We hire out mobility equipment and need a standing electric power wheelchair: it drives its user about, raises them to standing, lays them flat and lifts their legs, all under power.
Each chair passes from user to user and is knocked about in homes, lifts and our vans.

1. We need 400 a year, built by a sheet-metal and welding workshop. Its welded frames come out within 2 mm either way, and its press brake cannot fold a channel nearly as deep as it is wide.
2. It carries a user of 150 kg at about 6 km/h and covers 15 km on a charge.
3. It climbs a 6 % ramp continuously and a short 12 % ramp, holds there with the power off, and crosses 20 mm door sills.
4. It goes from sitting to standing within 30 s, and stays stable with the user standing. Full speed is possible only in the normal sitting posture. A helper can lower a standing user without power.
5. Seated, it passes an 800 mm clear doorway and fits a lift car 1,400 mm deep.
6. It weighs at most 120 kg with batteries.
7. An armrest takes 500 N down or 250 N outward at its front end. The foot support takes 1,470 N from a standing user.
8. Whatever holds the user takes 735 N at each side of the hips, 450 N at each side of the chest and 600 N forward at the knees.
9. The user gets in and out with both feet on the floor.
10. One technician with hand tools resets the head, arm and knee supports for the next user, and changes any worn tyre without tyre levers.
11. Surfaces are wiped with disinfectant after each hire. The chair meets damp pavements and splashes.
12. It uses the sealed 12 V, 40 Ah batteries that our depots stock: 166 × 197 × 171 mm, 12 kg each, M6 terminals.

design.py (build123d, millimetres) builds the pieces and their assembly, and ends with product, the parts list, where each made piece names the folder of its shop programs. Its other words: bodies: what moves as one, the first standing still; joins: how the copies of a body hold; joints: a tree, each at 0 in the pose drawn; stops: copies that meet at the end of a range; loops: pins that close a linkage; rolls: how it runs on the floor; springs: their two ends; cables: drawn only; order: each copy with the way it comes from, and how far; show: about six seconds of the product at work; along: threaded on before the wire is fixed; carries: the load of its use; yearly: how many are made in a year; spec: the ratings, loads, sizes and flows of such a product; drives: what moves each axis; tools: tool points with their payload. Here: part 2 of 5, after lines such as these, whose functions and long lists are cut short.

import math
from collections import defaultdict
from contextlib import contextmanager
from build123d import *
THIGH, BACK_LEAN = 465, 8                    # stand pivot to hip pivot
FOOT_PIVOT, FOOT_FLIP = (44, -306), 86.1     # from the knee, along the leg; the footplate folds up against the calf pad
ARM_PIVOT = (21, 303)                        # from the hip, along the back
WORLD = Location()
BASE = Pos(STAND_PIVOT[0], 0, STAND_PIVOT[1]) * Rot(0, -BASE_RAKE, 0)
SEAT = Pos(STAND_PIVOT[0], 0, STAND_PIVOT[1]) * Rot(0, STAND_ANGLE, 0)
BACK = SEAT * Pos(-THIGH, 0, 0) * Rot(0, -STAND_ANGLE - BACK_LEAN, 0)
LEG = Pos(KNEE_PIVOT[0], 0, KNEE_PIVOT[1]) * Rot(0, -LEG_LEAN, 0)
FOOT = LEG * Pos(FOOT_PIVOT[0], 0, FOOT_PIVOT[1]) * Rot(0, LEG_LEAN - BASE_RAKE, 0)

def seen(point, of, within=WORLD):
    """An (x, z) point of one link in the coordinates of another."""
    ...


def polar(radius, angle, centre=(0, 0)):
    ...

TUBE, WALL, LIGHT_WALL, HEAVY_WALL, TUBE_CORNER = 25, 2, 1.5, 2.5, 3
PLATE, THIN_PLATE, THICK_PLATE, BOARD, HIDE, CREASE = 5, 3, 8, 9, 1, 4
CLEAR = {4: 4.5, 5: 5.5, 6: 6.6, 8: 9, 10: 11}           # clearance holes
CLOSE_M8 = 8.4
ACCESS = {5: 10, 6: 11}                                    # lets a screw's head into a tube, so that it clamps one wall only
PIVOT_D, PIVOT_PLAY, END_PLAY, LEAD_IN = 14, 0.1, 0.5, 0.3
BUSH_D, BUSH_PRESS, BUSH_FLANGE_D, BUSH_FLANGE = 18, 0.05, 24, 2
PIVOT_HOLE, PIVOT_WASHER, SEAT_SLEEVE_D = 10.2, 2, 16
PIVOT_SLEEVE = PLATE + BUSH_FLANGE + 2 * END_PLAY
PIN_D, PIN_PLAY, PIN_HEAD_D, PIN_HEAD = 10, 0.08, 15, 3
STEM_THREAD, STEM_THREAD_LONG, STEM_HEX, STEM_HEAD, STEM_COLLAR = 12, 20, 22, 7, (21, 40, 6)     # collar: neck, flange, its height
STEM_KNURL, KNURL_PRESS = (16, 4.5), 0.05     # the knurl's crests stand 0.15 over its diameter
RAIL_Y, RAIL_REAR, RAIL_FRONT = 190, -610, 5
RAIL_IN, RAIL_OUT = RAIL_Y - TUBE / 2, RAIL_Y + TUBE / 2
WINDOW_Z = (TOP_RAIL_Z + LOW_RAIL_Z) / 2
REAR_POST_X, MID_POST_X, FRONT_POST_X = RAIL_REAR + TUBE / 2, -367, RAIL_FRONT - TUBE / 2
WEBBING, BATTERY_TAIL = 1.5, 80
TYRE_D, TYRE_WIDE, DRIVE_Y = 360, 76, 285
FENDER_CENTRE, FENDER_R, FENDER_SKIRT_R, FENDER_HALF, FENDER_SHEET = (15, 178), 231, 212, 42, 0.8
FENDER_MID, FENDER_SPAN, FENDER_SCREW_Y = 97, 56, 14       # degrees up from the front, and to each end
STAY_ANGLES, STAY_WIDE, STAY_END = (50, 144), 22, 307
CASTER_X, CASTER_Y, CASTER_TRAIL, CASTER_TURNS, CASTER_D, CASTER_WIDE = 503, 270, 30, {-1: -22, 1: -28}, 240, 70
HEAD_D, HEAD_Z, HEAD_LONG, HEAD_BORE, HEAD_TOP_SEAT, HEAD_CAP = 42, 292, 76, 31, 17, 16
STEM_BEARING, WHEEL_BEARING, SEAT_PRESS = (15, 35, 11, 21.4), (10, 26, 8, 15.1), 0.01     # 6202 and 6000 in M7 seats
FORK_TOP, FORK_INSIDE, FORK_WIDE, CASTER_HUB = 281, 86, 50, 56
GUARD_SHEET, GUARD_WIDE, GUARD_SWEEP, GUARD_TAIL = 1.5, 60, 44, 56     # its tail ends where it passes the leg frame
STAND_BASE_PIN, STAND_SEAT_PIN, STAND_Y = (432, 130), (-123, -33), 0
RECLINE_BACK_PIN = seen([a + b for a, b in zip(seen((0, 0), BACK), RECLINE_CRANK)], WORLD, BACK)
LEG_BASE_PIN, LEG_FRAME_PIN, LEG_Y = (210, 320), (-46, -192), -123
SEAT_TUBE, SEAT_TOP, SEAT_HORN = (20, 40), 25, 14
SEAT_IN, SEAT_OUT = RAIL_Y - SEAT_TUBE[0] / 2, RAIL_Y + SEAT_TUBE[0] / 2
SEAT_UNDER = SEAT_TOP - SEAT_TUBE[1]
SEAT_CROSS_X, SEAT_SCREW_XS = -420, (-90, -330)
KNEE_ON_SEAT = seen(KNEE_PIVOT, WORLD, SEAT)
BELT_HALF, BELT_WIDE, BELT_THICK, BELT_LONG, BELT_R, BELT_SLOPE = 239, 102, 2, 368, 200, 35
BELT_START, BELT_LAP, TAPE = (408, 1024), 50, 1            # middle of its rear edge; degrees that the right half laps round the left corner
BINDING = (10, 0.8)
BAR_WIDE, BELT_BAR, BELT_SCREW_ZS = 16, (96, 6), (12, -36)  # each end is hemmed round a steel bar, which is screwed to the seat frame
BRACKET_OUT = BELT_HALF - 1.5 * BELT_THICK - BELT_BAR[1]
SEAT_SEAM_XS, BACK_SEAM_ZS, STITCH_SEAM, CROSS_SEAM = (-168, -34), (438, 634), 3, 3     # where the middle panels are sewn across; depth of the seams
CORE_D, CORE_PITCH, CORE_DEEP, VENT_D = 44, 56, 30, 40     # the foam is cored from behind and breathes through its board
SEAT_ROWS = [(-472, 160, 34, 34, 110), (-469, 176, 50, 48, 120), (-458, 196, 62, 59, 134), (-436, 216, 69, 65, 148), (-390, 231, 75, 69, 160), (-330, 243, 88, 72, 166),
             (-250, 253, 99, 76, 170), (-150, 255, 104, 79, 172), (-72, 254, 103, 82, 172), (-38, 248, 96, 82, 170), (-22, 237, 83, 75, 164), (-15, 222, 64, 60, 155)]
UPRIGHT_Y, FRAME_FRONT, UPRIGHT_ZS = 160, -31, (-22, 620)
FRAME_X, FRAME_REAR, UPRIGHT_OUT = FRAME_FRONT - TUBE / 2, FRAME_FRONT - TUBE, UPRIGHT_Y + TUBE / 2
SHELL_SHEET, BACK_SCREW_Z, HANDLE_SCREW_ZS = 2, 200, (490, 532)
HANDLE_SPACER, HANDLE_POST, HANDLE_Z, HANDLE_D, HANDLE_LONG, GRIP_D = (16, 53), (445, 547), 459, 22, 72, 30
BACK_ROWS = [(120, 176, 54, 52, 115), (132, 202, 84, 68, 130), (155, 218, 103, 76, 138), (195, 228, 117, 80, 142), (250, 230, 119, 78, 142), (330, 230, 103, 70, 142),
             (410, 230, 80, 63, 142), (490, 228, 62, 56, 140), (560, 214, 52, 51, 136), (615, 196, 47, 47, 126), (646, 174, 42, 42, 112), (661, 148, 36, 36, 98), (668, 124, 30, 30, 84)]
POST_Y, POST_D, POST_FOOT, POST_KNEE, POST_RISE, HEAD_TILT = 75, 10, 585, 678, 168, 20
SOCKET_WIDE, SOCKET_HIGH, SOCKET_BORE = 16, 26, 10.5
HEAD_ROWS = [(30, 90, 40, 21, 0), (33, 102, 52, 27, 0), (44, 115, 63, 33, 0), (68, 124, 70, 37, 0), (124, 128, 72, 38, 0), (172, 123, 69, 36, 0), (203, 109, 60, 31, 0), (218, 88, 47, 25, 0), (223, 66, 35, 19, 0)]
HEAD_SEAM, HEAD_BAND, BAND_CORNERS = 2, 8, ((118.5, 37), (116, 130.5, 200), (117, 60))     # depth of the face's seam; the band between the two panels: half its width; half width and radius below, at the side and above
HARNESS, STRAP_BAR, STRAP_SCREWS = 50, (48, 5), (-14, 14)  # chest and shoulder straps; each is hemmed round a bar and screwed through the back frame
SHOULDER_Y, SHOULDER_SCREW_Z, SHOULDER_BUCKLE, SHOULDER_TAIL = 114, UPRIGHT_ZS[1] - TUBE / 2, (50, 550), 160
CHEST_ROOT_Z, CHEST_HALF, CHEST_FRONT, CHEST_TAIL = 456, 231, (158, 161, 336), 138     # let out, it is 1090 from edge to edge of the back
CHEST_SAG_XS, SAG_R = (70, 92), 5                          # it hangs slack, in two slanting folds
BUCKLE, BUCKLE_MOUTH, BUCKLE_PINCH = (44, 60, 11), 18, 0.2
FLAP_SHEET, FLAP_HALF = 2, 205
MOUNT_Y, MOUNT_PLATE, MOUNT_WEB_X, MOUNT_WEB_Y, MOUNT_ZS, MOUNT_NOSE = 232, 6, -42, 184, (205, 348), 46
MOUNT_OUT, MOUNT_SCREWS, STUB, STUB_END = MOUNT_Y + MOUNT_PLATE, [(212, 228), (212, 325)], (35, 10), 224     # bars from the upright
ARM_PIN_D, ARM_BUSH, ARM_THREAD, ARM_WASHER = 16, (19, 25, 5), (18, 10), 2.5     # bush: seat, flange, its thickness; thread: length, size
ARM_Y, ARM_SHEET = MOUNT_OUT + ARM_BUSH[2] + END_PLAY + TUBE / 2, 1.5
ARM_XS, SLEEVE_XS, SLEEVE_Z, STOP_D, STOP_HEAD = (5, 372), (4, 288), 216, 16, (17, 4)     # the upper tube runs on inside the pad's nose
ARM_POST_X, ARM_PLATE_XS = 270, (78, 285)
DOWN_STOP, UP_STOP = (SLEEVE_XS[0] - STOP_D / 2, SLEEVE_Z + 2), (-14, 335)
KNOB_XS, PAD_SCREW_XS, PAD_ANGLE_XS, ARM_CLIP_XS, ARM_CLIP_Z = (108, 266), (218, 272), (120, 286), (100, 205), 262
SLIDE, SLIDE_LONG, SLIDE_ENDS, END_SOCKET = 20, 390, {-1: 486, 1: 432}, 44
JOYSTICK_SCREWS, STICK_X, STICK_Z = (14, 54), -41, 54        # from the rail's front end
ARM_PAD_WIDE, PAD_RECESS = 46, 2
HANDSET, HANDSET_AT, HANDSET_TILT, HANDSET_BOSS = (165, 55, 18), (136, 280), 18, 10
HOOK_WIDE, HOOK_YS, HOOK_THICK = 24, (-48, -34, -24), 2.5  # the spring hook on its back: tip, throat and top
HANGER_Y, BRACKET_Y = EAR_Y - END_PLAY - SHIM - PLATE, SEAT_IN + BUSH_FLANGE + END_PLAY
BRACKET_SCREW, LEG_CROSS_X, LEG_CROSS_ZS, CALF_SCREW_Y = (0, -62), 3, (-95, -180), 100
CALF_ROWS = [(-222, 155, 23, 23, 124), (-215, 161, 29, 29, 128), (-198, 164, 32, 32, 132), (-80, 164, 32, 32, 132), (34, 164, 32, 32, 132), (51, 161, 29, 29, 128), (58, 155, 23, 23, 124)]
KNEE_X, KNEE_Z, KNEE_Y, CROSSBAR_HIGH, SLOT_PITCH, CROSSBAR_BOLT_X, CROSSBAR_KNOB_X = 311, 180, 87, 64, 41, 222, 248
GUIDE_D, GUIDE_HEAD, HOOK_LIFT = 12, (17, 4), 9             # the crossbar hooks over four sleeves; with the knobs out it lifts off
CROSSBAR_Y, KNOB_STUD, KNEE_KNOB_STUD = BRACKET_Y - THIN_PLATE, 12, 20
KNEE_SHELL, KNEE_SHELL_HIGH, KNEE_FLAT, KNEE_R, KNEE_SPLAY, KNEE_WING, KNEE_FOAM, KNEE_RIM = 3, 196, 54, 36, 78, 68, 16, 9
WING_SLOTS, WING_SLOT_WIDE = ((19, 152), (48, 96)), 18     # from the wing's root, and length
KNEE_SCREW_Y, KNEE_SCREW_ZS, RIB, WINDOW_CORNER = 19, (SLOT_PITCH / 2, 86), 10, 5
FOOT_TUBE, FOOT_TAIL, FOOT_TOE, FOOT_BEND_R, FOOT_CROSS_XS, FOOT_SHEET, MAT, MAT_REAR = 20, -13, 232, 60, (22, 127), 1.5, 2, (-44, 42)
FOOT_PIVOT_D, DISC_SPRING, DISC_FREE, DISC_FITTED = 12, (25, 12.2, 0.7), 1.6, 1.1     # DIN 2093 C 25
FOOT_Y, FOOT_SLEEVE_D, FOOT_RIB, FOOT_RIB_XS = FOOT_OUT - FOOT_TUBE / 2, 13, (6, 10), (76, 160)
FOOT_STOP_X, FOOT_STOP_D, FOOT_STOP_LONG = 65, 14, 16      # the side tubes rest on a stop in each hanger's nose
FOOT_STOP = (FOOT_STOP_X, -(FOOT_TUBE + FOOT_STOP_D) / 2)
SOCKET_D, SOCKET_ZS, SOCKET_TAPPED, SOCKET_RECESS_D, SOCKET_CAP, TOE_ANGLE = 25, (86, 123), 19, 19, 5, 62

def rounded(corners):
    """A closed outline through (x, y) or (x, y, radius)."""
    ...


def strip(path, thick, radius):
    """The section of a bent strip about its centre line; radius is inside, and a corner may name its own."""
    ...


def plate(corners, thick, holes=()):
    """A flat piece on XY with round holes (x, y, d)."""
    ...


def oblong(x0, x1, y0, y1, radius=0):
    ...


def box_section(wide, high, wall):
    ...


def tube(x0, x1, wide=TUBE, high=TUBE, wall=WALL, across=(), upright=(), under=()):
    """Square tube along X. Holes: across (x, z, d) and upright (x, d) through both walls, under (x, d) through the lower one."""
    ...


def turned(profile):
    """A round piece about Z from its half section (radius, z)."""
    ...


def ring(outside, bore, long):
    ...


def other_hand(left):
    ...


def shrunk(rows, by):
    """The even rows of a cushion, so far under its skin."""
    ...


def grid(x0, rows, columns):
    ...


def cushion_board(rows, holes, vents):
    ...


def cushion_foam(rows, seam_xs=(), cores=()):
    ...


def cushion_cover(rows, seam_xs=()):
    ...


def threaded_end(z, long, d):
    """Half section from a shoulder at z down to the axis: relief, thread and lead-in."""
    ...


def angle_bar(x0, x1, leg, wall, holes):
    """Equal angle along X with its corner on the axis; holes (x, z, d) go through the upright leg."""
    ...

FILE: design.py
def fender_body(under):
    """The solid that the fender's skin wraps, about Y."""
    crown, skirt = FENDER_R - under, FENDER_HALF - under
    with BuildPart() as part:
        section = rounded([(0, -skirt - 12), (FENDER_R - 50, -skirt - 12), (crown, -skirt + 4 - 0.3 * under, 16 - under), (crown, skirt - 4 + 0.3 * under, 16 - under), (FENDER_R - 50, skirt + 12), (0, skirt + 12)])
        revolve(section, Axis.Y)
    return part.part


FENDER_HOLES = [(angle - FENDER_MID, s * FENDER_SCREW_Y) for angle in STAY_ANGLES for s in (1, -1)]


def make_fender():
    """Its crown is on +z, and the stays come in through two notches on +y."""
    with BuildPart() as part:
        add(fender_body(0))
        add(fender_body(FENDER_SHEET), mode=Mode.SUBTRACT)
        Cylinder(FENDER_SKIRT_R, 4 * FENDER_HALF, rotation=(90, 0, 0), mode=Mode.SUBTRACT)
        with BuildSketch():
            RectangleRounded(2 * FENDER_R * math.sin(math.radians(FENDER_SPAN)), 2 * FENDER_HALF + 6, 30)
            with Locations(*[((FENDER_R - 2) * math.sin(math.radians(angle - FENDER_MID)), FENDER_HALF) for angle in STAY_ANGLES]):
                RectangleRounded(STAY_WIDE, 40, 3, mode=Mode.SUBTRACT)
        extrude(amount=FENDER_R + 1, mode=Mode.INTERSECT)
        for angle, y in FENDER_HOLES:
            with Locations(Rot(0, -angle, 0) * Pos(0, y, FENDER_R)):
                Cylinder(CLEAR[6] / 2, 10, mode=Mode.SUBTRACT)
    return part.part


STAY_R = math.sqrt((FENDER_R - FENDER_SHEET) ** 2 - (STAY_WIDE / 2) ** 2)     # its edges bear on the fender
STAY_HOLES = [(0, DRIVE_Y + s * FENDER_SCREW_Y, CLEAR[6]) for s in (1, -1)]


def stay_frame(angle):
    """On a stay's outer face: x along the fender, z away from the wheel."""
    x, z = polar(STAY_R, angle, FENDER_CENTRE)
    return Pos(x, 0, z) * Rot(0, 90 - angle, 0)


def make_front_stay():
    return plate([(-STAY_WIDE / 2, RAIL_OUT), (STAY_WIDE / 2, RAIL_OUT), (STAY_WIDE / 2, STAY_END, 4), (-STAY_WIDE / 2, STAY_END, 4)], THIN_PLATE, STAY_HOLES)


def make_left_rear_stay():
    t = THIN_PLATE
    x, z = seen(seen((REAR_POST_X + 6, WINDOW_Z - 20), BASE), WORLD, stay_frame(STAY_ANGLES[1]))
    with BuildPart() as part:
        extrude(Plane.YZ * strip([(RAIL_OUT + t / 2, z - 30), (RAIL_OUT + t / 2, -t / 2), (STAY_END, -t / 2)], t, t), 150, both=True)
        half = STAY_WIDE / 2
        side = rounded([(-half, 1), (half, 1), (half, -14, 6), (x + 10, z + 12, 5), (x - 10, z - 12, 5), (-half, -24, 10)])
        extrude(Plane.XZ * side, -STAY_END, mode=Mode.INTERSECT)
        with Locations(*[h[:2] for h in STAY_HOLES]):
            Hole(CLEAR[6] / 2, 2 * t)
    return part.part


def make_right_rear_stay():
    return other_hand(make_left_rear_stay())


# ================================================================ front casters, about the swivel axis from the floor up
CASTER_AXLE = (-CASTER_TRAIL, CASTER_D / 2)
AXLE_HOLES, AXLE_HOLE_D = [CASTER_AXLE, (CASTER_AXLE[0] + 20, CASTER_AXLE[1] + 34)], 10.2     # the second is for a smaller wheel
FORK_SLOT = oblong(-8, 8, 188, 250, 7.5)
STEM_SEAT_TOP = HEAD_Z + HEAD_LONG - HEAD_TOP_SEAT + STEM_BEARING[2]


def make_fork():
    half, wide, (x, z) = (FORK_INSIDE + PLATE) / 2, FORK_WIDE / 2, CASTER_AXLE
    with BuildPart() as part:
        extrude(Plane.YZ * strip([(-half, z - 20), (-half, FORK_TOP - PLATE / 2), (half, FORK_TOP - PLATE / 2), (half, z - 20)], PLATE, PLATE), 2 * FORK_WIDE, both=True)
        with BuildSketch(Plane.XZ):
            add(rounded([(-wide, FORK_TOP + 1), (wide, FORK_TOP + 1), (wide, z + 56, 80), (x + 8, z - 17, 12), (x - 18, z - 12, 12), (-wide, z + 90, 150)]))
            add(rounded(FORK_SLOT), mode=Mode.SUBTRACT)
            with Locations(*AXLE_HOLES):
                Circle(AXLE_HOLE_D / 2, mode=Mode.SUBTRACT)
        extrude(amount=FORK_INSIDE, both=True, mode=Mode.INTERSECT)
        with Locations((0, 0, FORK_TOP)):
            Hole((STEM_KNURL[0] - KNURL_PRESS) / 2, PLATE)
    return part.part


def make_stem():
    """A bolt, pressed with its knurl into the fork's crown from below; its nut clamps crown, collar, inner rings and spacer."""
    (knurl, long), journal, corner, shoulder = STEM_KNURL, STEM_BEARING[0] / 2, STEM_HEX / math.sqrt(3), STEM_SEAT_TOP - 1 - FORK_TOP + PLATE
    with BuildPart() as part:
        add(turned([(0, STEM_HEAD), (corner - 1.5, STEM_HEAD), (corner + 0.5, STEM_HEAD - 1.2), (corner + 0.5, 0), (knurl / 2, 0), (knurl / 2, 0.5 - long), (journal, -long), (journal, 0.4 - shoulder),
                    (journal - 0.4, -shoulder), *threaded_end(-shoulder, STEM_THREAD_LONG, STEM_THREAD)]))
        with BuildSketch():
            RegularPolygon(corner, 6)
        extrude(amount=shoulder + STEM_THREAD_LONG, both=True, mode=Mode.INTERSECT)
    return part.part


def make_stem_collar():
    (neck, flange, high), bore, top = STEM_COLLAR, STEM_BEARING[0] / 2 + 0.1, HEAD_Z - FORK_TOP
    return turned([(bore, 0), (flange / 2, 0), (flange / 2, high), (neck / 2, high), (neck / 2, top), (bore, top)])


def make_stem_spacer():
    return ring(20, STEM_BEARING[0] + 0.2, HEAD_LONG - HEAD_TOP_SEAT - STEM_BEARING[2])


def make_caster_guard():
    top = FORK_TOP - PLATE - GUARD_SHEET / 2
    radius = 0.8 * (top - CASTER_AXLE[1])
    corner = (-FORK_WIDE / 2 - radius * math.tan(math.radians(GUARD_SWEEP / 2)) - 2, top)
    with BuildPart() as part:
        extrude(Plane.XZ * strip([(-15, top), corner, polar(GUARD_TAIL, 180 + GUARD_SWEEP, corner)], GUARD_SHEET, radius), GUARD_WIDE / 2, both=True)
    return part.part


def make_axle_spacer():
    return ring(15, 10.2, (FORK_INSIDE - CASTER_HUB) / 2)


def make_hub_spacer():
    return ring(15, 10.2, CASTER_HUB - 2 * WHEEL_BEARING[2])


# ================================================================ seat
SEAT_MID = SEAT_TOP - SEAT_TUBE[1] / 2
SEAT_SCREWS = [(x, s * RAIL_Y) for x in SEAT_SCREW_XS for s in (1, -1)]


def make_seat_tube():
    return tube(-THIGH - SEAT_HORN, SEAT_HORN, *SEAT_TUBE, across=[(x, -SEAT_MID, SEAT_SLEEVE_D) for x in (0, -THIGH)], upright=[(x, CLEAR[6]) for x in SEAT_SCREW_XS])


def make_lift_beam():
    return tube(-SEAT_IN, SEAT_IN, SEAT_TUBE[1], SEAT_TUBE[1])


def make_seat_cross_tube():
    return tube(-SEAT_IN, SEAT_IN, wall=LIGHT_WALL)


def make_seat_foot():
    return tube(-SEAT_TUBE[0] / 2, SEAT_TUBE[0] / 2)


def make_knee_ear():
    x, z = KNEE_ON_SEAT
    return plate([(-72, -11, 3), (14, -13, 9), (14, 11, 4), (x + 22, z - 12, 15), (x + 9, z + 23, 16), (-14, 21, 20), (-72, 21, 3)], PLATE, [(0, 0, CLEAR[10]), (x, z, BUSH_D)])


def make_lift_lug():
    x, z = STAND_SEAT_PIN
    return plate([(x - 18, SEAT_UNDER), (x + 18, SEAT_UNDER), (x + 14, z - 14, 13), (x - 14, z - 14, 13)], PLATE, [(x, z, PIN_D)])


BELT = Pos(BELT_START[0], 0, BELT_START[1]) * Rot(0, BELT_SLOPE, 0)
BELT_BAR_X = 2 * BELT_THICK + BAR_WIDE / 2
BELT_SCREWS = [seen((BELT_BAR_X, z), BELT, SEAT) for z in BELT_SCREW_ZS]


def make_left_belt_bracket():
    t, ((x0, _), (x1, z1)), front, rear = PLATE, BELT_SCREWS, -THIGH + 38, -THIGH - 12
    top = SEAT_UNDER - 2.5 * t - 1
    with BuildPart() as part:
        extrude(Plane.YZ * strip([(SEAT_IN + 8, SEAT_UNDER - t / 2), (BRACKET_OUT - t / 2, SEAT_UNDER - t / 2), (BRACKET_OUT - t / 2, z1 - 20)], t, 1.5 * t), x0 - 40)
        with BuildSketch(Plane.XZ):
            add(rounded([(front, 0), (front, top - 8, 6), (x1 - 2, z1 - 12, 10), (x0 - 26, top, 8), (rear, top, 1.5), (rear, 0)]))
            add(rounded([(x0 + 12, top - 9, 3), (x1 + 6, z1 + 11, 3), (rear - 6, top - 18, 3), (rear - 6, top - 9, 3)]), mode=Mode.SUBTRACT)
        extrude(amount=-BRACKET_OUT, mode=Mode.INTERSECT)
        with Locations(*[Pos(x, BRACKET_OUT, z) * Rot(90, 0, 0) for x, z in BELT_SCREWS]):
            Hole(CLEAR[6] / 2)
    return part.part


def make_right_belt_bracket():
    return other_hand(make_left_belt_bracket())


def make_belt_bar():
    return plate(oblong(-BELT_BAR[0] / 2, BELT_BAR[0] / 2, -BAR_WIDE / 2, BAR_WIDE / 2, 3), BELT_BAR[1], [(z, 0, 6) for z in BELT_SCREW_ZS])


def belt_lap(out):
    """The middle line of the lap, so far outside the left half's: across the front, then round the left corner."""
    radius, flat, front = BELT_R + BELT_THICK / 2 + out, BELT_HALF - BELT_R - BELT_THICK / 2, BELT_LONG - BELT_THICK / 2 + out
    tangent = radius * math.tan(math.radians(BELT_LAP / 2))
    return [(front, -flat), (front, flat + tangent), polar(tangent + 3, 90 + BELT_LAP, (front, flat + tangent))]


def belt_half(side, front):
    """From its hem round the bar to the front; the screws pass through the hem's inner layer."""
    t, inner = BELT_THICK, side * (BRACKET_OUT + BELT_THICK / 2)
    with BuildPart() as part:
        extrude(strip([(3 * BAR_WIDE, inner), (t / 2, inner, t), (t / 2, side * BELT_HALF, t), *front], t, BELT_R), BELT_WIDE / 2, both=True)
        with Locations(*[Pos(BELT_BAR_X, inner, z) * Rot(90, 0, 0) for z in BELT_SCREW_ZS]):
            Cylinder(CLEAR[6] / 2, 2 * t, mode=Mode.SUBTRACT)
    return part.part


def make_left_hip_belt():
    tip = belt_lap(0)[0]
    return belt_half(1, [(tip[0], BELT_HALF), tip])


def make_right_hip_belt():
    out = BELT_THICK + 2 * TAPE
    _, corner, tip = belt_lap(out)
    return belt_half(-1, [(corner[0], -BELT_HALF), (*corner, BELT_R + out), tip])


def belt_tape(layer):
    with BuildPart() as part:
        extrude(strip(belt_lap((BELT_THICK + TAPE) / 2 + layer * TAPE), TAPE, BELT_R + BELT_THICK + layer * TAPE), BELT_WIDE / 2 - 1, both=True)
    return part.part


def belt_binding(side):
    """The tape that is sewn along each edge of a half, outside; on the left half it ends at the lap."""
    wide, thick = BINDING
    out = (BELT_THICK + thick) / 2
    start = (2 * BELT_THICK, side * (BELT_HALF + out))
    if side > 0:
        sweep_angle, centre = 88 - BELT_LAP, BELT_LONG - BELT_THICK - BELT_R
        tangent = (BELT_R + BELT_THICK + thick / 2) * math.tan(math.radians(sweep_angle / 2))
        corner = (centre + tangent, start[1])
        path = [start, corner, polar(tangent + 1, -sweep_angle, corner)]
    else:
        lap = BELT_THICK + 2 * TAPE
        _, corner, tip = belt_lap(lap + out)
        path = [start, (corner[0], start[1]), (*corner, BELT_R + lap + BELT_THICK), tip]
    with BuildPart() as part:
        extrude(strip(path, thick, BELT_R + BELT_THICK), wide / 2, both=True)
    return part.part


SEAT_CORES = grid(-400, 2, 7) + grid(-400 + 2 * CORE_PITCH, 5, 8)


def make_seat_board():
    return cushion_board(SEAT_ROWS, SEAT_SCREWS, grid(-400 + CORE_PITCH, 4, 3))


def make_seat_foam():
    return cushion_foam(SEAT_ROWS, SEAT_SEAM_XS, SEAT_CORES)


def make_seat_cover():
    return cushion_cover(SEAT_ROWS, SEAT_SEAM_XS)


# ================================================================ back and headrest; cushions lie along X with their face on +z
CROSS_HALF = UPRIGHT_Y - TUBE / 2
LOW_CROSS_Z = UPRIGHT_ZS[0] + TUBE / 2
UPRIGHT_SCREW_ZS = (BACK_SCREW_Z, *[CHEST_ROOT_Z + z for z in STRAP_SCREWS], *HANDLE_SCREW_ZS)
BACK_SCREWS = [(z, s * UPRIGHT_Y) for z in UPRIGHT_SCREW_ZS for s in (1, -1)]
SHOULDER_SCREWS = [(SHOULDER_SCREW_Z, s * SHOULDER_Y + y) for s in (1, -1) for y in STRAP_SCREWS]
BACK_CORES = grid(170, 8, 5)
SOCKET_SCREW_Z = UPRIGHT_ZS[1] + SOCKET_HIGH / 2 + 2


def make_upright():
    return tube(*UPRIGHT_ZS, upright=[(z, CLEAR[6]) for z in UPRIGHT_SCREW_ZS])


def make_back_lower_tube():
    return tube(-CROSS_HALF, CROSS_HALF, wall=HEAVY_WALL)


def make_back_top_tube():
    return tube(-CROSS_HALF, CROSS_HALF, wall=LIGHT_WALL, across=[(s * POST_Y, 0, CLEAR[10]) for s in (1, -1)], upright=[(y, CLEAR[6]) for _, y in SHOULDER_SCREWS])


def make_hip_plate():
    return plate([(FRAME_REAR + 4, -18, 3), (16, -16, 15), (16, 16, 15), (FRAME_FRONT + 4, 20, 8), (FRAME_FRONT - 4, 62, 3), (FRAME_REAR + 4, 62, 3)], PLATE, [(0, 0, BUSH_D)])


def make_recline_crank():
    x, z = RECLINE_BACK_PIN
    low = UPRIGHT_ZS[0]
    return plate([(FRAME_REAR, low + TUBE - 2), (FRAME_REAR, low), (FRAME_FRONT - 2, low), (FRAME_FRONT - 2, low - 10, 6), (x + 4, z - 19, 13), (x - 19, z - 3, 13), (FRAME_REAR - 12, low + TUBE - 2, 6)], PLATE, [(x, z, PIN_D)])


def make_armrest_stub():
    return plate(oblong(UPRIGHT_OUT, STUB_END, -STUB[0] / 2, STUB[0] / 2), STUB[1], [(MOUNT_SCREWS[0][0], 0, CLEAR[6])])


def make_headrest_socket():
    with BuildPart() as part:
        Box(TUBE, SOCKET_WIDE, SOCKET_HIGH, align=(Align.CENTER, Align.CENTER, Align.MIN))
        Hole(SOCKET_BORE / 2)
        with Locations(Pos(-TUBE / 2, 0, SOCKET_SCREW_Z - UPRIGHT_ZS[1]) * Rot(0, -90, 0)):
            Hole(6 / 2, TUBE / 2)
    return part.part


def make_back_board():
    return cushion_board(BACK_ROWS, BACK_SCREWS + SHOULDER_SCREWS, BACK_CORES)


def make_back_foam():
    return cushion_foam(BACK_ROWS, BACK_SEAM_ZS, sorted({*BACK_CORES, *grid(BACK_CORES[0][0], 5, 7)}))


def make_back_cover():
    return cushion_cover(BACK_ROWS, BACK_SEAM_ZS)


SHELL_HALF, SHELL_WALL, SHELL_EDGE_R, SHELL_DRAFT, SHELL_GAP = 229, 1.75, 8, 3, 0.5     # drawn from 2 mm sheet
SHELL_CORNERS = [(BACK_ROWS[0][0], -SHELL_HALF, 45), (500, -SHELL_HALF, 300), (BACK_ROWS[-1][0] - 1, -188, 62), (BACK_ROWS[-1][0] - 1, 188, 62), (500, SHELL_HALF, 300), (BACK_ROWS[0][0], SHELL_HALF, 45)]
# notches in its rim: middle, size along and across, depth
SHELL_NOTCHES = [notch for s in (1, -1) for notch in (((BACK_ROWS[0][0], s * UPRIGHT_Y), (20, 44), TUBE + SHELL_SHEET + 0.5), ((BACK_ROWS[-1][0], s * POST_Y), (20, 14), 19), ((sum(MOUNT_ZS) / 2, s * SHELL_HALF), (150, 20), 12))]
SHELL_HOLE = 8
SHELL_HOLES = [(z, y, HANDLE_SPACER[0] + 2 if z in HANDLE_SCREW_ZS else SHELL_HOLE) for z, y in BACK_SCREWS + SHOULDER_SCREWS + [(SOCKET_SCREW_Z, s * POST_Y) for s in (1, -1)]]


def shell_body(under, past=0):
    """What the back shell wraps: its rim on z = 0, its back toward -z."""
    with BuildPart() as part:
        with BuildSketch(Plane.XY.offset(past)):
            add(rounded(SHELL_CORNERS))
            if under:
                offset(amount=past * math.tan(math.radians(SHELL_DRAFT)) - under)
        extrude(amount=-(TUBE + past if under else TUBE + SHELL_SHEET), taper=SHELL_DRAFT)
        fillet(part.edges().group_by(Axis.Z)[0], SHELL_EDGE_R - 1.5 * under)
    return part.part


def make_back_shell():
    """Covers the back frame from behind."""
    with BuildPart() as part:
        add(shell_body(0))
        add(shell_body(SHELL_WALL), mode=Mode.SUBTRACT)
        split(bisect_by=Plane.XY.offset(-SHELL_GAP), keep=Keep.BOTTOM)
        for at, size, deep in SHELL_NOTCHES:
            with BuildSketch():
                with Locations(at):
                    RectangleRounded(*size, 5)
            extrude(amount=-deep, mode=Mode.SUBTRACT)
        for x, y, d in SHELL_HOLES:
            with Locations((x, y, -TUBE)):
                Hole(d / 2, 2 * SHELL_SHEET)
    return part.part


def make_hip_flap():
    low, wing, top, half = -6, 52, BACK_ROWS[0][0] - 1, UPRIGHT_OUT - 1
    return plate([(low, -half, 5), (wing, -half, 3), (wing, -FLAP_HALF, 8), (top, -FLAP_HALF, 5), (top, FLAP_HALF, 5), (wing, FLAP_HALF, 8), (wing, half, 3), (low, half, 5)], FLAP_SHEET)


def make_handle_post():
    return tube(*HANDLE_POST, wall=LIGHT_WALL, upright=[(z, CLEAR[6]) for z in HANDLE_SCREW_ZS], under=[(z, ACCESS[6]) for z in HANDLE_SCREW_ZS])


def make_handle_tube():
    return ring(HANDLE_D, HANDLE_D - 2 * LIGHT_WALL, HANDLE_LONG)


def make_handle_spacer():
    return ring(HANDLE_SPACER[0], CLEAR[6], HANDLE_SPACER[1])


HEAD = BACK * Pos(FRAME_X, 0, POST_KNEE) * Rot(0, HEAD_TILT, 0)
HEAD_TOP = polar(POST_RISE, 90 - HEAD_TILT)
POST_PATH = [(0, -POST_Y, POST_FOOT - POST_KNEE), (0, -POST_Y, 0), (HEAD_TOP[0], -POST_Y, HEAD_TOP[1]), (HEAD_TOP[0], POST_Y, HEAD_TOP[1]), (0, POST_Y, 0), (0, POST_Y, POST_FOOT - POST_KNEE)]
POST_BEND_R = 30


def make_headrest_rod():
    with BuildPart() as part:
        with BuildLine() as path:
            FilletPolyline(*POST_PATH, radius=POST_BEND_R)
        with BuildSketch(Plane(POST_PATH[0])):
            Circle(POST_D / 2)
        sweep(path=path.wire())
    return part.part


def pillow(under):
    """The headrest along X, so far under its skin; the posts lie in z = 0."""
    sections = []
    for x, half, front, rear, _ in shrunk(HEAD_ROWS, under):
        edges = []
        for s, deep in ((1, front), (-1, rear)):
            quarter = [(a * half, HEAD_BAND + b * (deep - HEAD_BAND)) for a, b in ((1, 0), (0.997, 0.2), (0.99, 0.36), (0.985, 0.45), (0.972, 0.56), (0.92, 0.8), (0.72, 0.96), (0.38, 0.995), (0, 1))]
            if s > 0:                                      # the seam round the face
                quarter[3] = (quarter[3][0] - HEAD_SEAM * deep / HEAD_ROWS[4][2], quarter[3][1])
            points = [Vector(x, s * y, s * z) for y, z in quarter + [(-y, z) for y, z in quarter[-2::-1]]]
            edges += [Edge.make_spline(curve) for curve in ([points[:4], points[3:-3], points[-4:]] if s > 0 else [points])] + [Edge.make_line(points[-1], (x, -s * half, -s * HEAD_BAND))]
        sections.append(Wire(edges))
    return Solid.make_loft(sections)


ROD_IN_FOAM = Location(Plane((0, 0, 0), (0, 0, 1), (1, 0, 0))).inverse() * Rot(0, -HEAD_TILT, 0)


def make_headrest_foam():
    with BuildPart() as part:
        add(pillow(HIDE))
        add(ROD_IN_FOAM * make_headrest_rod(), mode=Mode.SUBTRACT)
    return part.part


def headrest_cover(side):
    with BuildPart() as part:
        add(pillow(0))
        add(pillow(HIDE), mode=Mode.SUBTRACT)
        split(bisect_by=Plane((0, 0, side * HEAD_BAND), z_dir=(0, 0, side)))
    return part.part


def make_headrest_face():
    return headrest_cover(1)


def make_headrest_back():
    return headrest_cover(-1)


def make_headrest_band():
    """Sewn between the two panels; its ends meet between the posts."""
    low, high, ((foot, foot_r), side, (top, top_r)) = HEAD_ROWS[0][0] + HIDE / 2, HEAD_ROWS[-1][0] - HIDE / 2, BAND_CORNERS
    half = [(low, 0.25), (low, foot, foot_r), side, (high, top, top_r)]
    with BuildPart() as part:
        extrude(strip(half + [(x, -y, *r) for x, y, *r in half[::-1]], HIDE, 0), HEAD_BAND, both=True)
        with Locations(*[Pos(low, s * POST_Y, 0) * Rot(0, 90, 0) for s in (1, -1)]):
            Cylinder(SOCKET_BORE / 2, 4 * HIDE, mode=Mode.SUBTRACT)
    return part.part


BEHIND = FRAME_REAR - SHELL_SHEET
STRAP_X, HEM_X, HEM = BEHIND - WEBBING / 2, BEHIND - 1.5 * WEBBING - STRAP_BAR[1], BAR_WIDE / 2 + 1.5 * WEBBING
FOLD = 4 * WEBBING                                         # between the middles of a strap and its tail


def make_strap_bar():
    return plate(oblong(-STRAP_BAR[0] / 2, STRAP_BAR[0] / 2, -BAR_WIDE / 2, BAR_WIDE / 2, 3), STRAP_BAR[1], [(x, 0, CLEAR[6]) for x in STRAP_SCREWS])


UP = Vector(0, 0, 1)


def webbing_bends(path):
    """Straight webbing laid along corners (point, inside radius), its width upright at the start; a slanting bend shifts all that follows along its axis.
    Gives its end, and for each bend: where it begins, the way, the width's direction and the axis there, its angle, its middle radius, and the length that it takes."""
    across, shift, bends = UP, Vector(), []
    for (before, _), (corner, inside), (after, _) in zip(path, path[1:], path[2:]):
        way, onward, radius = (corner - before).normalized(), (after - corner).normalized(), inside + WEBBING / 2
        inward = way.cross(across) * math.copysign(1, way.cross(across).dot(onward))
        line = (way - onward).cross(inward).normalized()
        square = [v - line * v.dot(line) for v in (way, onward)]
        angle, slant = square[0].get_angle(square[1]), square[0].length
        tangent, long = radius * math.tan(math.radians(angle / 2)) / slant, radius * math.radians(angle) / slant
        start = corner + shift - way * tangent
        axis = Axis(start + inward * radius, line)
        bends.append((start, way, across, axis, angle, radius, long))
        across, shift = across.rotate(axis, angle), shift + line * line.dot(way) * (long - 2 * tangent)
    return path[-1][0] + shift, bends


def wound(point, axis, angle, run):
    """Where a point of the webbing comes to, this run further round a bend."""
    return axis.position + (point - axis.position).rotate(axis, angle) + axis.direction * axis.direction.dot(run)


def webbing(path):
    """The solid of such a strap: flat runs, and bends that wind round their axes."""
    def section(middle, way, across, skew):
        return [middle + skew * a * HARNESS / 2 + way.cross(across) * b * WEBBING / 2 for a, b in ((1, 1), (-1, 1), (-1, -1), (1, -1))]

    points, (end, bends) = [point for point, _ in path], webbing_bends(path)
    runs = [[section(points[0], (points[1] - points[0]).normalized(), UP, UP)]]
    for start, way, across, axis, angle, _, long in bends:
        line = axis.direction
        first = section(start, way, across, line / line.dot(across))
        bend = [[wound(p, axis, angle * k / 8, way * long * k / 8) for p in first] for k in range(9)]
        runs[-1].append(first)
        runs += [bend, bend[-1:]]
    runs[-1].append(section(end, (points[-1] - points[-2]).normalized(), UP, UP))
    faces = [Face(Wire.make_polygon(corners)) for corners in (runs[0][0], runs[-1][-1])]
    for sections in runs:
        rails = list(zip(*sections))
        for a, b in zip(rails, rails[1:] + rails[:1]):
            faces.append(Face(Wire.make_polygon(a + b[::-1])) if len(a) == 2 else Face.make_surface_from_curves(Edge.make_spline(list(a)), Edge.make_spline(list(b))))
    return Solid(Shell(faces))


def chest_path(side):
    """From its hem behind the upright, round the back's edge and down to the buckle, where its tail folds back."""
    (x, y, z), t, fold = CHEST_FRONT, WEBBING, BUCKLE[0] / 2 - BUCKLE_MOUTH + WEBBING / 2
    root = [(HEM_X, UPRIGHT_Y + 12, 0), (HEM_X, UPRIGHT_Y - HEM, t), (STRAP_X, UPRIGHT_Y - HEM, t), (STRAP_X, CHEST_HALF, 8), (CHEST_SAG_XS[0], CHEST_HALF, SAG_R)]
    front = [(CHEST_SAG_XS[1], y, SAG_R), (x, y, 6), (x, fold, t), (x + FOLD, fold, t), (x + FOLD, fold + CHEST_TAIL, 0)]
    root, front = ([(Vector(a, side * b, high), radius) for a, b, radius in corners] for corners, high in ((root, CHEST_ROOT_Z), (front, z)))
    tip = front[-1][0]
    for _ in range(30):                                    # lets out what the sag's folds take up
        short = tip - webbing_bends(root + front)[0]
        front = [(point + short, radius) for point, radius in front]
    return root + front


def chest_strap(side):
    with BuildPart() as part:
        add(webbing(chest_path(side)))
        with Locations(*[Pos(BEHIND, side * UPRIGHT_Y, CHEST_ROOT_Z + z) * Rot(0, 90, 0) for z in STRAP_SCREWS]):
            Hole(CLEAR[6] / 2, BAR_WIDE)
    return part.part


def make_left_chest_strap():
    return chest_strap(1)


def make_right_chest_strap():
    return chest_strap(-1)


# Along the lower shoulder strap, from its buckle down to the chest strap; z faces forward.
HANG_FOOT = (CHEST_FRONT[0] - WEBBING, CHEST_FRONT[2] + HARNESS / 2 + 12)
HANG = Pos(SHOULDER_BUCKLE[0], 0, SHOULDER_BUCKLE[1]) * Rot(0, math.degrees(math.atan2(SHOULDER_BUCKLE[1] - HANG_FOOT[1], HANG_FOOT[0] - SHOULDER_BUCKLE[0])), 0)


def in_buckle(way, tail):
    """A strap's corners where it folds round the buckle's bar, and its tail."""
    fold = way * (BUCKLE[0] / 2 - BUCKLE_MOUTH + WEBBING / 2)
    return [seen(point, HANG) for point in ((fold, 0), (fold, FOLD), (fold + way * tail, FOLD))]

def make_shoulder_strap():
    """From its hem behind the top tube, over the back, to the buckle."""
    hem = SHOULDER_SCREW_Z - HEM
    path = [(HEM_X, SHOULDER_SCREW_Z + 12), (HEM_X, hem), (STRAP_X, hem), (STRAP_X, 682, 10), (-6, 680, 24), (24, 642, 60), (*seen((-42, 0), HANG), 20), *in_buckle(-1, 36)]
    with BuildPart() as part:
        extrude(Plane.XZ * strip(path, WEBBING, WEBBING), HARNESS / 2, both=True)
        with Locations(*[Pos(BEHIND, y, SHOULDER_SCREW_Z) * Rot(0, 90, 0) for y in STRAP_SCREWS]):
            Hole(CLEAR[6] / 2, BAR_WIDE)
    return part.part


def make_lower_strap():
    """Sewn inside the chest strap; its tail lets the shoulder strap out."""
    with BuildPart() as part:
        extrude(Plane.XZ * strip([(HANG_FOOT[0], CHEST_FRONT[2] - HARNESS / 2), (*HANG_FOOT, 20), *in_buckle(1, SHOULDER_TAIL)], WEBBING, WEBBING), HARNESS / 2, both=True)
    return part.part


# ================================================================ armrests
ARM_OUT, ARM_TOP = ARM_Y + TUBE / 2, ARM_PIVOT[1] + TUBE / 2
SLIDE_Z = SLEEVE_Z + TUBE / 2 - WALL - SLIDE / 2
PAD_SCREW_Z, PAD_ANGLE_WALL = ARM_PIVOT[1] + 1, 2


def make_left_armrest_mount():
    t = MOUNT_PLATE
    with BuildPart() as part:
        section = strip([(MOUNT_WEB_X + t / 2, MOUNT_WEB_Y), (MOUNT_WEB_X + t / 2, MOUNT_Y + t / 2), (MOUNT_NOSE, MOUNT_Y + t / 2)], t, 10)
        extrude(Plane.XY.offset(MOUNT_ZS[0]) * section, MOUNT_ZS[1] - MOUNT_ZS[0])
        fillet(part.edges().filter_by(Axis.Y).group_by(Axis.X)[-1], 14)
        extrude(Plane.YZ.offset(MOUNT_WEB_X) * rounded(oblong(MOUNT_WEB_Y - 10, STUB_END - 10, MOUNT_SCREWS[0][1] + 24, MOUNT_SCREWS[1][1] - 24, 8)), t, mode=Mode.SUBTRACT)
        for (x, z), d in ((ARM_PIVOT, ARM_PIN_D), (DOWN_STOP, PIN_D), (UP_STOP, PIN_D)):
            with Locations(Pos(x, MOUNT_Y, z) * Rot(90, 0, 0)):
                Hole(d / 2, t)
        with Locations(*[Pos(MOUNT_WEB_X, y, z) * Rot(0, -90, 0) for y, z in MOUNT_SCREWS]):
            Hole(6 / 2, t)
    return part.part


def make_right_armrest_mount():
    return other_hand(make_left_armrest_mount())


def make_armrest_tube():
    return tube(*ARM_XS, across=[(ARM_PIVOT[0], 0, ARM_BUSH[0]), *[(x, PAD_SCREW_Z - ARM_PIVOT[1], CLEAR[6]) for x in PAD_SCREW_XS]])


def make_rail_sleeve():
    return tube(*SLEEVE_XS, under=[(x, 7) for x in KNOB_XS])


def make_armrest_post():
    """Ties the rail sleeve to the upper tube."""
    return tube(SLEEVE_Z + TUBE / 2, ARM_PIVOT[1] - TUBE / 2, wall=LIGHT_WALL)


def make_armrest_plate():
    return plate(oblong(*ARM_PLATE_XS, SLEEVE_Z - 8, ARM_TOP - 3, 5), ARM_SHEET, [(x, PAD_SCREW_Z, CLEAR[6]) for x in PAD_SCREW_XS])


def make_handset_plate():
    """The right armrest's plate: the handset hooks into its window and covers it."""
    tip, throat, top = HOOK_YS
    with BuildPart() as part:
        add(make_armrest_plate())
        with BuildSketch():
            with Locations(Pos(*HANDSET_AT) * Rot(0, 0, HANDSET_TILT)):
                add(rounded(oblong(-HOOK_WIDE / 2 - 1.5, HOOK_WIDE / 2 + 1.5, throat, throat + top - tip + 2, 1)))
        extrude(amount=ARM_SHEET, mode=Mode.SUBTRACT)
    return part.part


def make_slide_rail():
    return tube(-SLIDE_LONG, 0, SLIDE, SLIDE, LIGHT_WALL, upright=[(-x, CLEAR[5]) for x in JOYSTICK_SCREWS], under=[(-x, ACCESS[5]) for x in JOYSTICK_SCREWS])


def make_end_socket():
    """For an accessory with a 20 square pin."""
    return tube(-END_SOCKET / 2, END_SOCKET / 2, under=[(0, 7)])


def make_grab_loop():
    under, (rear, front) = -WALL / 2, (KNOB_XS[0] + 18, KNOB_XS[1] - 18)
    with BuildPart() as part:
        extrude(Plane.XZ * strip([(rear, under), (rear + 18, under), (rear + 42, -24), (front - 50, -24), (front - 18, under), (front, under)], WALL, 2 * WALL), 8, both=True)
    return part.part


def make_pad_angle():
    """Drilled for either side."""
    half = (PAD_ANGLE_XS[1] - PAD_ANGLE_XS[0]) / 2
    return angle_bar(-half, half, TUBE, PAD_ANGLE_WALL, [(s * (x - PAD_ANGLE_XS[0] - half), ARM_TOP + PAD_ANGLE_WALL - PAD_SCREW_Z, CLEAR[6]) for x in PAD_SCREW_XS for s in (1, -1)])


PAD_NOSE_X = SLEEVE_XS[1]


def pad_pocket(start=PAD_NOSE_X):
    """The room of the armrest tube in the pad's nose."""
    with BuildPart() as part:
        with BuildSketch(Plane.YZ.offset(start)):
            with Locations((ARM_PIVOT[1], 0)):
                RectangleRounded(TUBE, TUBE, TUBE_CORNER)
        extrude(amount=ARM_XS[1] - start)
    return part.part


def make_armrest_pad():
    """Drawn in side view, on z = 0 in its middle."""
    seat, nose = ARM_TOP + PAD_ANGLE_WALL, PAD_NOSE_X
    with BuildPart() as part:
        extrude(rounded([(92, seat, 7), (nose, seat, 1.5), (nose, 246, 8), (418, 242, 14), (411, 310, 50), (352, 340, 70), (92, 340, 12)]), ARM_PAD_WIDE / 2, both=True)
        fillet(part.faces().filter_by(Axis.Z).edges(), 5)
        for side in (1, -1):
            recess = rounded([(nose + 6, 252, 4), (409, 250, 7), (402, 304, 40), (350, 330, 60), (nose + 6, 330, 4)])
            extrude(Plane.XY.offset(side * ARM_PAD_WIDE / 2) * recess, -side * PAD_RECESS, mode=Mode.SUBTRACT)
        with Locations((nose + 12, 340, 0)):               # the seam behind the nose
            Cylinder(1.5, ARM_PAD_WIDE, mode=Mode.SUBTRACT)
        add(pad_pocket(), mode=Mode.SUBTRACT)
    return part.part


# ================================================================ legs, knees, footplate
CALF_X = LEG_CROSS_X + TUBE / 2
CALF_SCREWS = [(z, s * CALF_SCREW_Y) for z in LEG_CROSS_ZS for s in (1, -1)]
SLOT_ZS = (KNEE_Z + SLOT_PITCH / 2, KNEE_Z - SLOT_PITCH / 2)


def make_leg_hanger():
    """Its rear edge is hollowed to pass the front tyre, and its sole to pass the heel caster's fork."""
    x, z = FOOT_STOP
    foot = [(*seen(corner[:2], FOOT, LEG), corner[2]) for corner in ((-24, -10.5, 12), (x - 13, -15.5, 2), (x - 7, z - 10, 7), (x + 11, z - 10, 9), (x + 11, 2, 14), (10, 26, 40))]
    corners = [(-16, 16, 15), (-11, -195, 40), (11, -236, 60), *foot, (48, -250, 60), (24, -185, 80), (16, 16, 15)]
    return plate(corners, PLATE, [(0, 0, PIVOT_HOLE), (*BRACKET_SCREW, CLEAR[10]), (*FOOT_PIVOT, FOOT_PIVOT_D), (*seen(FOOT_STOP, FOOT, LEG), CLOSE_M8)])


def make_footplate_stop():
    """Tapped M8."""
    return ring(FOOT_STOP_D, 8, FOOT_STOP_LONG)


def make_leg_cross_tube():
    return tube(-HANGER_Y, HANGER_Y, wall=LIGHT_WALL, upright=[(s * CALF_SCREW_Y, CLEAR[6]) for s in (1, -1)], under=[(s * CALF_SCREW_Y, ACCESS[6]) for s in (1, -1)])


def make_leg_lug():
    x, z = LEG_FRAME_PIN
    rear, mid = LEG_CROSS_X - TUBE / 2, LEG_CROSS_ZS[1]
    return plate([(rear, mid + 11), (x - 13, z + 13, 12), (x - 13, z - 13, 12), (rear + 14, mid - 23, 6), (rear + 20, mid - TUBE / 2), (rear, mid - TUBE / 2)], PLATE, [(x, z, PIN_D)])


def make_guide_sleeve():
    """A nut, tapped M8, with a neck for the crossbar's hook."""
    with BuildPart() as part:
        with BuildSketch():
            Circle(GUIDE_D / 2)
        extrude(amount=PLATE + END_PLAY)
        with BuildSketch(Plane.XY.offset(PLATE + END_PLAY)):
            RegularPolygon(GUIDE_HEAD[0] / 2, 6, major_radius=False)
        extrude(amount=GUIDE_HEAD[1])
        Hole(8 / 2)
    return part.part


def make_clamp_plate():
    """Bridges the bracket's slots under the guide sleeves, so that their screws can be drawn tight."""
    half, holes = CROSSBAR_HIGH / 2 - 1, [(x, z - KNEE_Z, d) for x, d in ((CROSSBAR_BOLT_X, CLOSE_M8), (CROSSBAR_KNOB_X, CLEAR[6])) for z in SLOT_ZS]
    return plate(oblong(CROSSBAR_BOLT_X - 11, CROSSBAR_KNOB_X + 8, -half, half, 4), THIN_PLATE, holes + [((CROSSBAR_BOLT_X + CROSSBAR_KNOB_X) / 2, 0, 24)])


def make_knee_spacer():
    return ring(20, PIVOT_HOLE, PIVOT_SLEEVE)


def make_knee_bracket():
    top, head = KNEE_Z + CROSSBAR_HIGH / 2 + 1, KNEE_Z - 38
    edge = [(-15, 17, 14), (24, 14, 20), (80, -24, 60), (156, 10, 66), (154, top, 8), (288, top, 8), (290, 56, 170), (176, -32, 150), (-12, -92, 8)]
    ribs = [((150, 50), (290, 52)), ((140, 34), (222, -8)), ((128, 8), (130, -60)), ((90, -5), (95, -70)), ((217, 52), (217, 150))]
    with BuildSketch() as inside:
        add(rounded(edge))
        offset(amount=-RIB - WINDOW_CORNER)
        add(rounded(oblong(38 + WINDOW_CORNER, 300, -100, head - WINDOW_CORNER)), mode=Mode.INTERSECT)
        add([strip(rib, RIB + 2 * WINDOW_CORNER, 0) for rib in ribs], mode=Mode.SUBTRACT)
    windows = [offset(face, WINDOW_CORNER) for face in inside.faces()]
    with BuildPart() as part:
        with BuildSketch():
            add(rounded(edge))
            add(windows, mode=Mode.SUBTRACT)
            for z, wide in ((SLOT_ZS[0], CLEAR[8]), (KNEE_Z, 17), (SLOT_ZS[1], CLEAR[8])):
                with Locations((220, z)):
                    SlotOverall(112, wide, mode=Mode.SUBTRACT)
            Circle(PIVOT_HOLE / 2, mode=Mode.SUBTRACT)
            with Locations(BRACKET_SCREW):
                Circle(CLEAR[10] / 2, mode=Mode.SUBTRACT)
            with Locations((12, -31)):
                Circle(11, mode=Mode.SUBTRACT)
        extrude(amount=THICK_PLATE)
    return part.part


def make_knee_crossbar():
    t, half = PLATE, CROSSBAR_Y - PLATE / 2
    with BuildPart() as part:
        extrude(strip([(CROSSBAR_BOLT_X - 16, -half), (KNEE_X + t / 2, -half), (KNEE_X + t / 2, half), (CROSSBAR_BOLT_X - 16, half)], t, 1.6 * t), CROSSBAR_HIGH / 2, both=True)
        with BuildSketch(Plane.YZ.offset(KNEE_X)):
            with Locations((-KNEE_Y, 0), (KNEE_Y, 0)):
                with GridLocations(2 * KNEE_SCREW_Y, SLOT_PITCH, 2, 2):
                    Circle(CLEAR[5] / 2)
            with Locations((-134, 0), (-36, 0), (36, 0), (134, 0)):
                SlotOverall(44, 22)
        extrude(amount=t, mode=Mode.SUBTRACT)
        r = GUIDE_D / 2 + 0.3
        with BuildSketch(Plane.XZ):
            with Locations(*[(CROSSBAR_BOLT_X, z - KNEE_Z) for z in SLOT_ZS]):
                add(rounded([(-r, r, r - 0.5), (r, r, r - 0.5), (r, -HOOK_LIFT - r), (-20, -HOOK_LIFT - r), (-20, r - HOOK_LIFT), (-r, r - HOOK_LIFT, 2)]))
            with Locations((CROSSBAR_KNOB_X + 17, 0)):
                SlotOverall(48, 20)
        extrude(amount=BRACKET_Y, both=True, mode=Mode.SUBTRACT)
        with Locations(*[Pos(CROSSBAR_KNOB_X, 0, z - KNEE_Z) * Rot(90, 0, 0) for z in SLOT_ZS]):
            Hole(6 / 2)
    return part.part


def knee_path(under, wing):
    """The corners of a line so far inside the knee cup's outer face; the cup opens toward -x."""
    tangent = (KNEE_R + KNEE_SHELL - under) * math.tan(math.radians(KNEE_SPLAY / 2))
    corner = (-under, KNEE_FLAT / 2 + tangent)
    tip = polar(tangent + wing, 90 + KNEE_SPLAY, corner)
    return [(tip[0], -tip[1]), (corner[0], -corner[1]), corner, tip]


def knee_section(under, thick, wing):
    return strip(knee_path(under + thick / 2, wing), thick, KNEE_R + KNEE_SHELL - under - thick)


KNEE_HOLES = [(a * KNEE_SCREW_Y, b * z) for z in KNEE_SCREW_ZS for a in (1, -1) for b in (1, -1)]
SPARE_KNEE_HOLES = [(a * KNEE_SCREW_Y, k * SLOT_PITCH / 2) for a in (1, -1) for k in (-3, -2, 0, 2, 3)]     # they let a cup sit one or two steps higher or lower
WING_ROOT = polar(KNEE_R + KNEE_SHELL, KNEE_SPLAY, (-KNEE_R - KNEE_SHELL, KNEE_FLAT / 2))


def make_knee_shell():
    high = KNEE_SHELL_HIGH / 2
    with BuildPart() as part:
        extrude(knee_section(0, KNEE_SHELL, KNEE_WING), high, both=True)
        tips = part.edges().filter_by(lambda e: abs(e.length - KNEE_SHELL) < 1e-3).group_by(Axis.X)[0]
        fillet(tips, 56)
        for s in (1, -1):
            along, out = polar(1, 90 + KNEE_SPLAY), polar(1, KNEE_SPLAY)
            with BuildSketch(Plane((WING_ROOT[0], s * WING_ROOT[1], 0), (along[0], s * along[1], 0), (out[0], s * out[1], 0))):
                for place, long in WING_SLOTS:
                    with Locations((place, 0)):
                        SlotOverall(long, WING_SLOT_WIDE, rotation=90)
            extrude(amount=-KNEE_SHELL, mode=Mode.SUBTRACT)
        with Locations(*[Pos(0, y, z) * Rot(0, 90, 0) for y, z in KNEE_HOLES + SPARE_KNEE_HOLES]):
            Hole(CLEAR[5] / 2, KNEE_SHELL)
    return part.part


PAD_PLATE = (KNEE_FLAT, KNEE_SHELL_HIGH - 4, 4)


def make_knee_pad_plate():
    """The nut plate of a knee cup."""
    with BuildPart() as part:
        with BuildSketch():
            RectangleRounded(*PAD_PLATE[:2], 3)
            SlotOverall(PAD_PLATE[1] - 14, 24, rotation=90, mode=Mode.SUBTRACT)
            with Locations(*KNEE_HOLES, *SPARE_KNEE_HOLES):
                Circle(5 / 2, mode=Mode.SUBTRACT)
        extrude(amount=PAD_PLATE[2])
    return part.part


def make_knee_pad():
    with BuildPart() as part:
        extrude(knee_section(KNEE_SHELL, KNEE_FOAM, KNEE_WING + 2 * KNEE_RIM), KNEE_SHELL_HIGH / 2 + KNEE_RIM, both=True)
        fillet(part.edges().filter_by(lambda e: abs(e.length - KNEE_FOAM) < 1e-3).group_by(Axis.X)[0], 66)
        fillet(part.edges().filter_by(lambda e: crease(part.part, e)), 6)
        extrude(Plane.YZ.offset(-KNEE_SHELL) * rounded(oblong(-PAD_PLATE[0] / 2, PAD_PLATE[0] / 2, -PAD_PLATE[1], PAD_PLATE[1])), -PAD_PLATE[2], mode=Mode.SUBTRACT)
    return part.part


def crease(solid, edge):
    """Whether the two faces on this edge meet at an angle."""
    normals = [f.normal_at(edge @ 0.5) for f in solid.faces() if any(edge.is_same(e) for e in f.edges())]
    return normals[0].dot(normals[-1]) < 0.9


def make_calf_board():
    return cushion_board(CALF_ROWS, CALF_SCREWS, grid(-137, 1, 5) + grid(-42, 2, 5))


def make_calf_foam():
    return cushion_foam(CALF_ROWS)


def make_calf_cover():
    return cushion_cover(CALF_ROWS)


FOOT_PATH = [(FOOT_TAIL, -FOOT_Y, 0), (FOOT_TOE, -FOOT_Y, 0), (FOOT_TOE, FOOT_Y, 0), (FOOT_TAIL, FOOT_Y, 0)]


def make_foot_frame():
    with BuildPart() as part:
        with BuildLine() as path:
            FilletPolyline(*FOOT_PATH, radius=FOOT_BEND_R)
        sweep(Plane(FOOT_PATH[0], (0, 1, 0), (1, 0, 0)) * box_section(FOOT_TUBE, FOOT_TUBE, LIGHT_WALL), path.wire())
        with Locations(Rot(90, 0, 0)):
            Hole(FOOT_SLEEVE_D / 2)
    return part.part


def make_foot_sleeve():
    """Keeps a screw from crushing the tube."""
    return ring(FOOT_SLEEVE_D - 0.1, CLEAR[8], FOOT_TUBE)


def make_foot_cross_tube():
    return tube(FOOT_TUBE / 2 - FOOT_Y, FOOT_Y - FOOT_TUBE / 2, FOOT_TUBE, FOOT_TUBE, LIGHT_WALL)


def make_foot_rib():
    return plate(oblong(*FOOT_RIB_XS, -FOOT_RIB[0] / 2, FOOT_RIB[0] / 2), FOOT_RIB[1])


def foot_outline():
    edge, (rear, radius) = FOOT_TUBE / 2 - 4, MAT_REAR
    left = [(FOOT_TOE + edge, FOOT_Y + edge, FOOT_BEND_R + edge), (rear, FOOT_Y + edge, radius)]
    return left + [(x, -y, r) for x, y, r in left[::-1]]


def make_footplate():
    """Perforated under its mat."""
    return plate(foot_outline(), FOOT_SHEET, [(x, 25 * k, 20) for x in (-24, *(tube_x + 22.5 + 30 * row for tube_x in FOOT_CROSS_XS for row in range(3))) for k in range(-5, 6)])


def make_foot_mat():
    return plate(foot_outline(), MAT)


def make_caster_socket():
    """Tapped M10 for the stem of a 75 mm caster, and drilled out from above."""
    high, r, recess = SOCKET_ZS[1] - SOCKET_ZS[0], SOCKET_D / 2, SOCKET_RECESS_D / 2
    return turned([(5, 0), (r, 0), (r, high), (recess, high), (recess, SOCKET_TAPPED + 0.6 * (recess - 5)), (5, SOCKET_TAPPED)])


# ================================================================ standard parts
HEXAGON = {5: (8, 3.5, 4.7, 6.2), 6: (10, 4, 5.2, 7), 8: (13, 5.3, 6.8, 9.2), 10: (16, 6.4, 8.4, 11.4), 12: (18, 7.5, 10.8, 14.4)}     # across flats, head, nut, locknut


def hexagon(d, high):
    flats = HEXAGON[d][0]
    with BuildPart() as part:
        with BuildSketch():
            RegularPolygon(flats / 2, 6, major_radius=False)
        extrude(amount=high)
        add(turned([(0, 0), (flats, 0), (flats, high - 0.4 * flats), (flats / 2, high), (0, high)]), mode=Mode.INTERSECT)
    return part.part


def shank(d, long):
    return turned([(0, 0), (d / 2, 0), (d / 2, 0.6 - long), (d / 2 - 0.6, -long), (0, -long)])
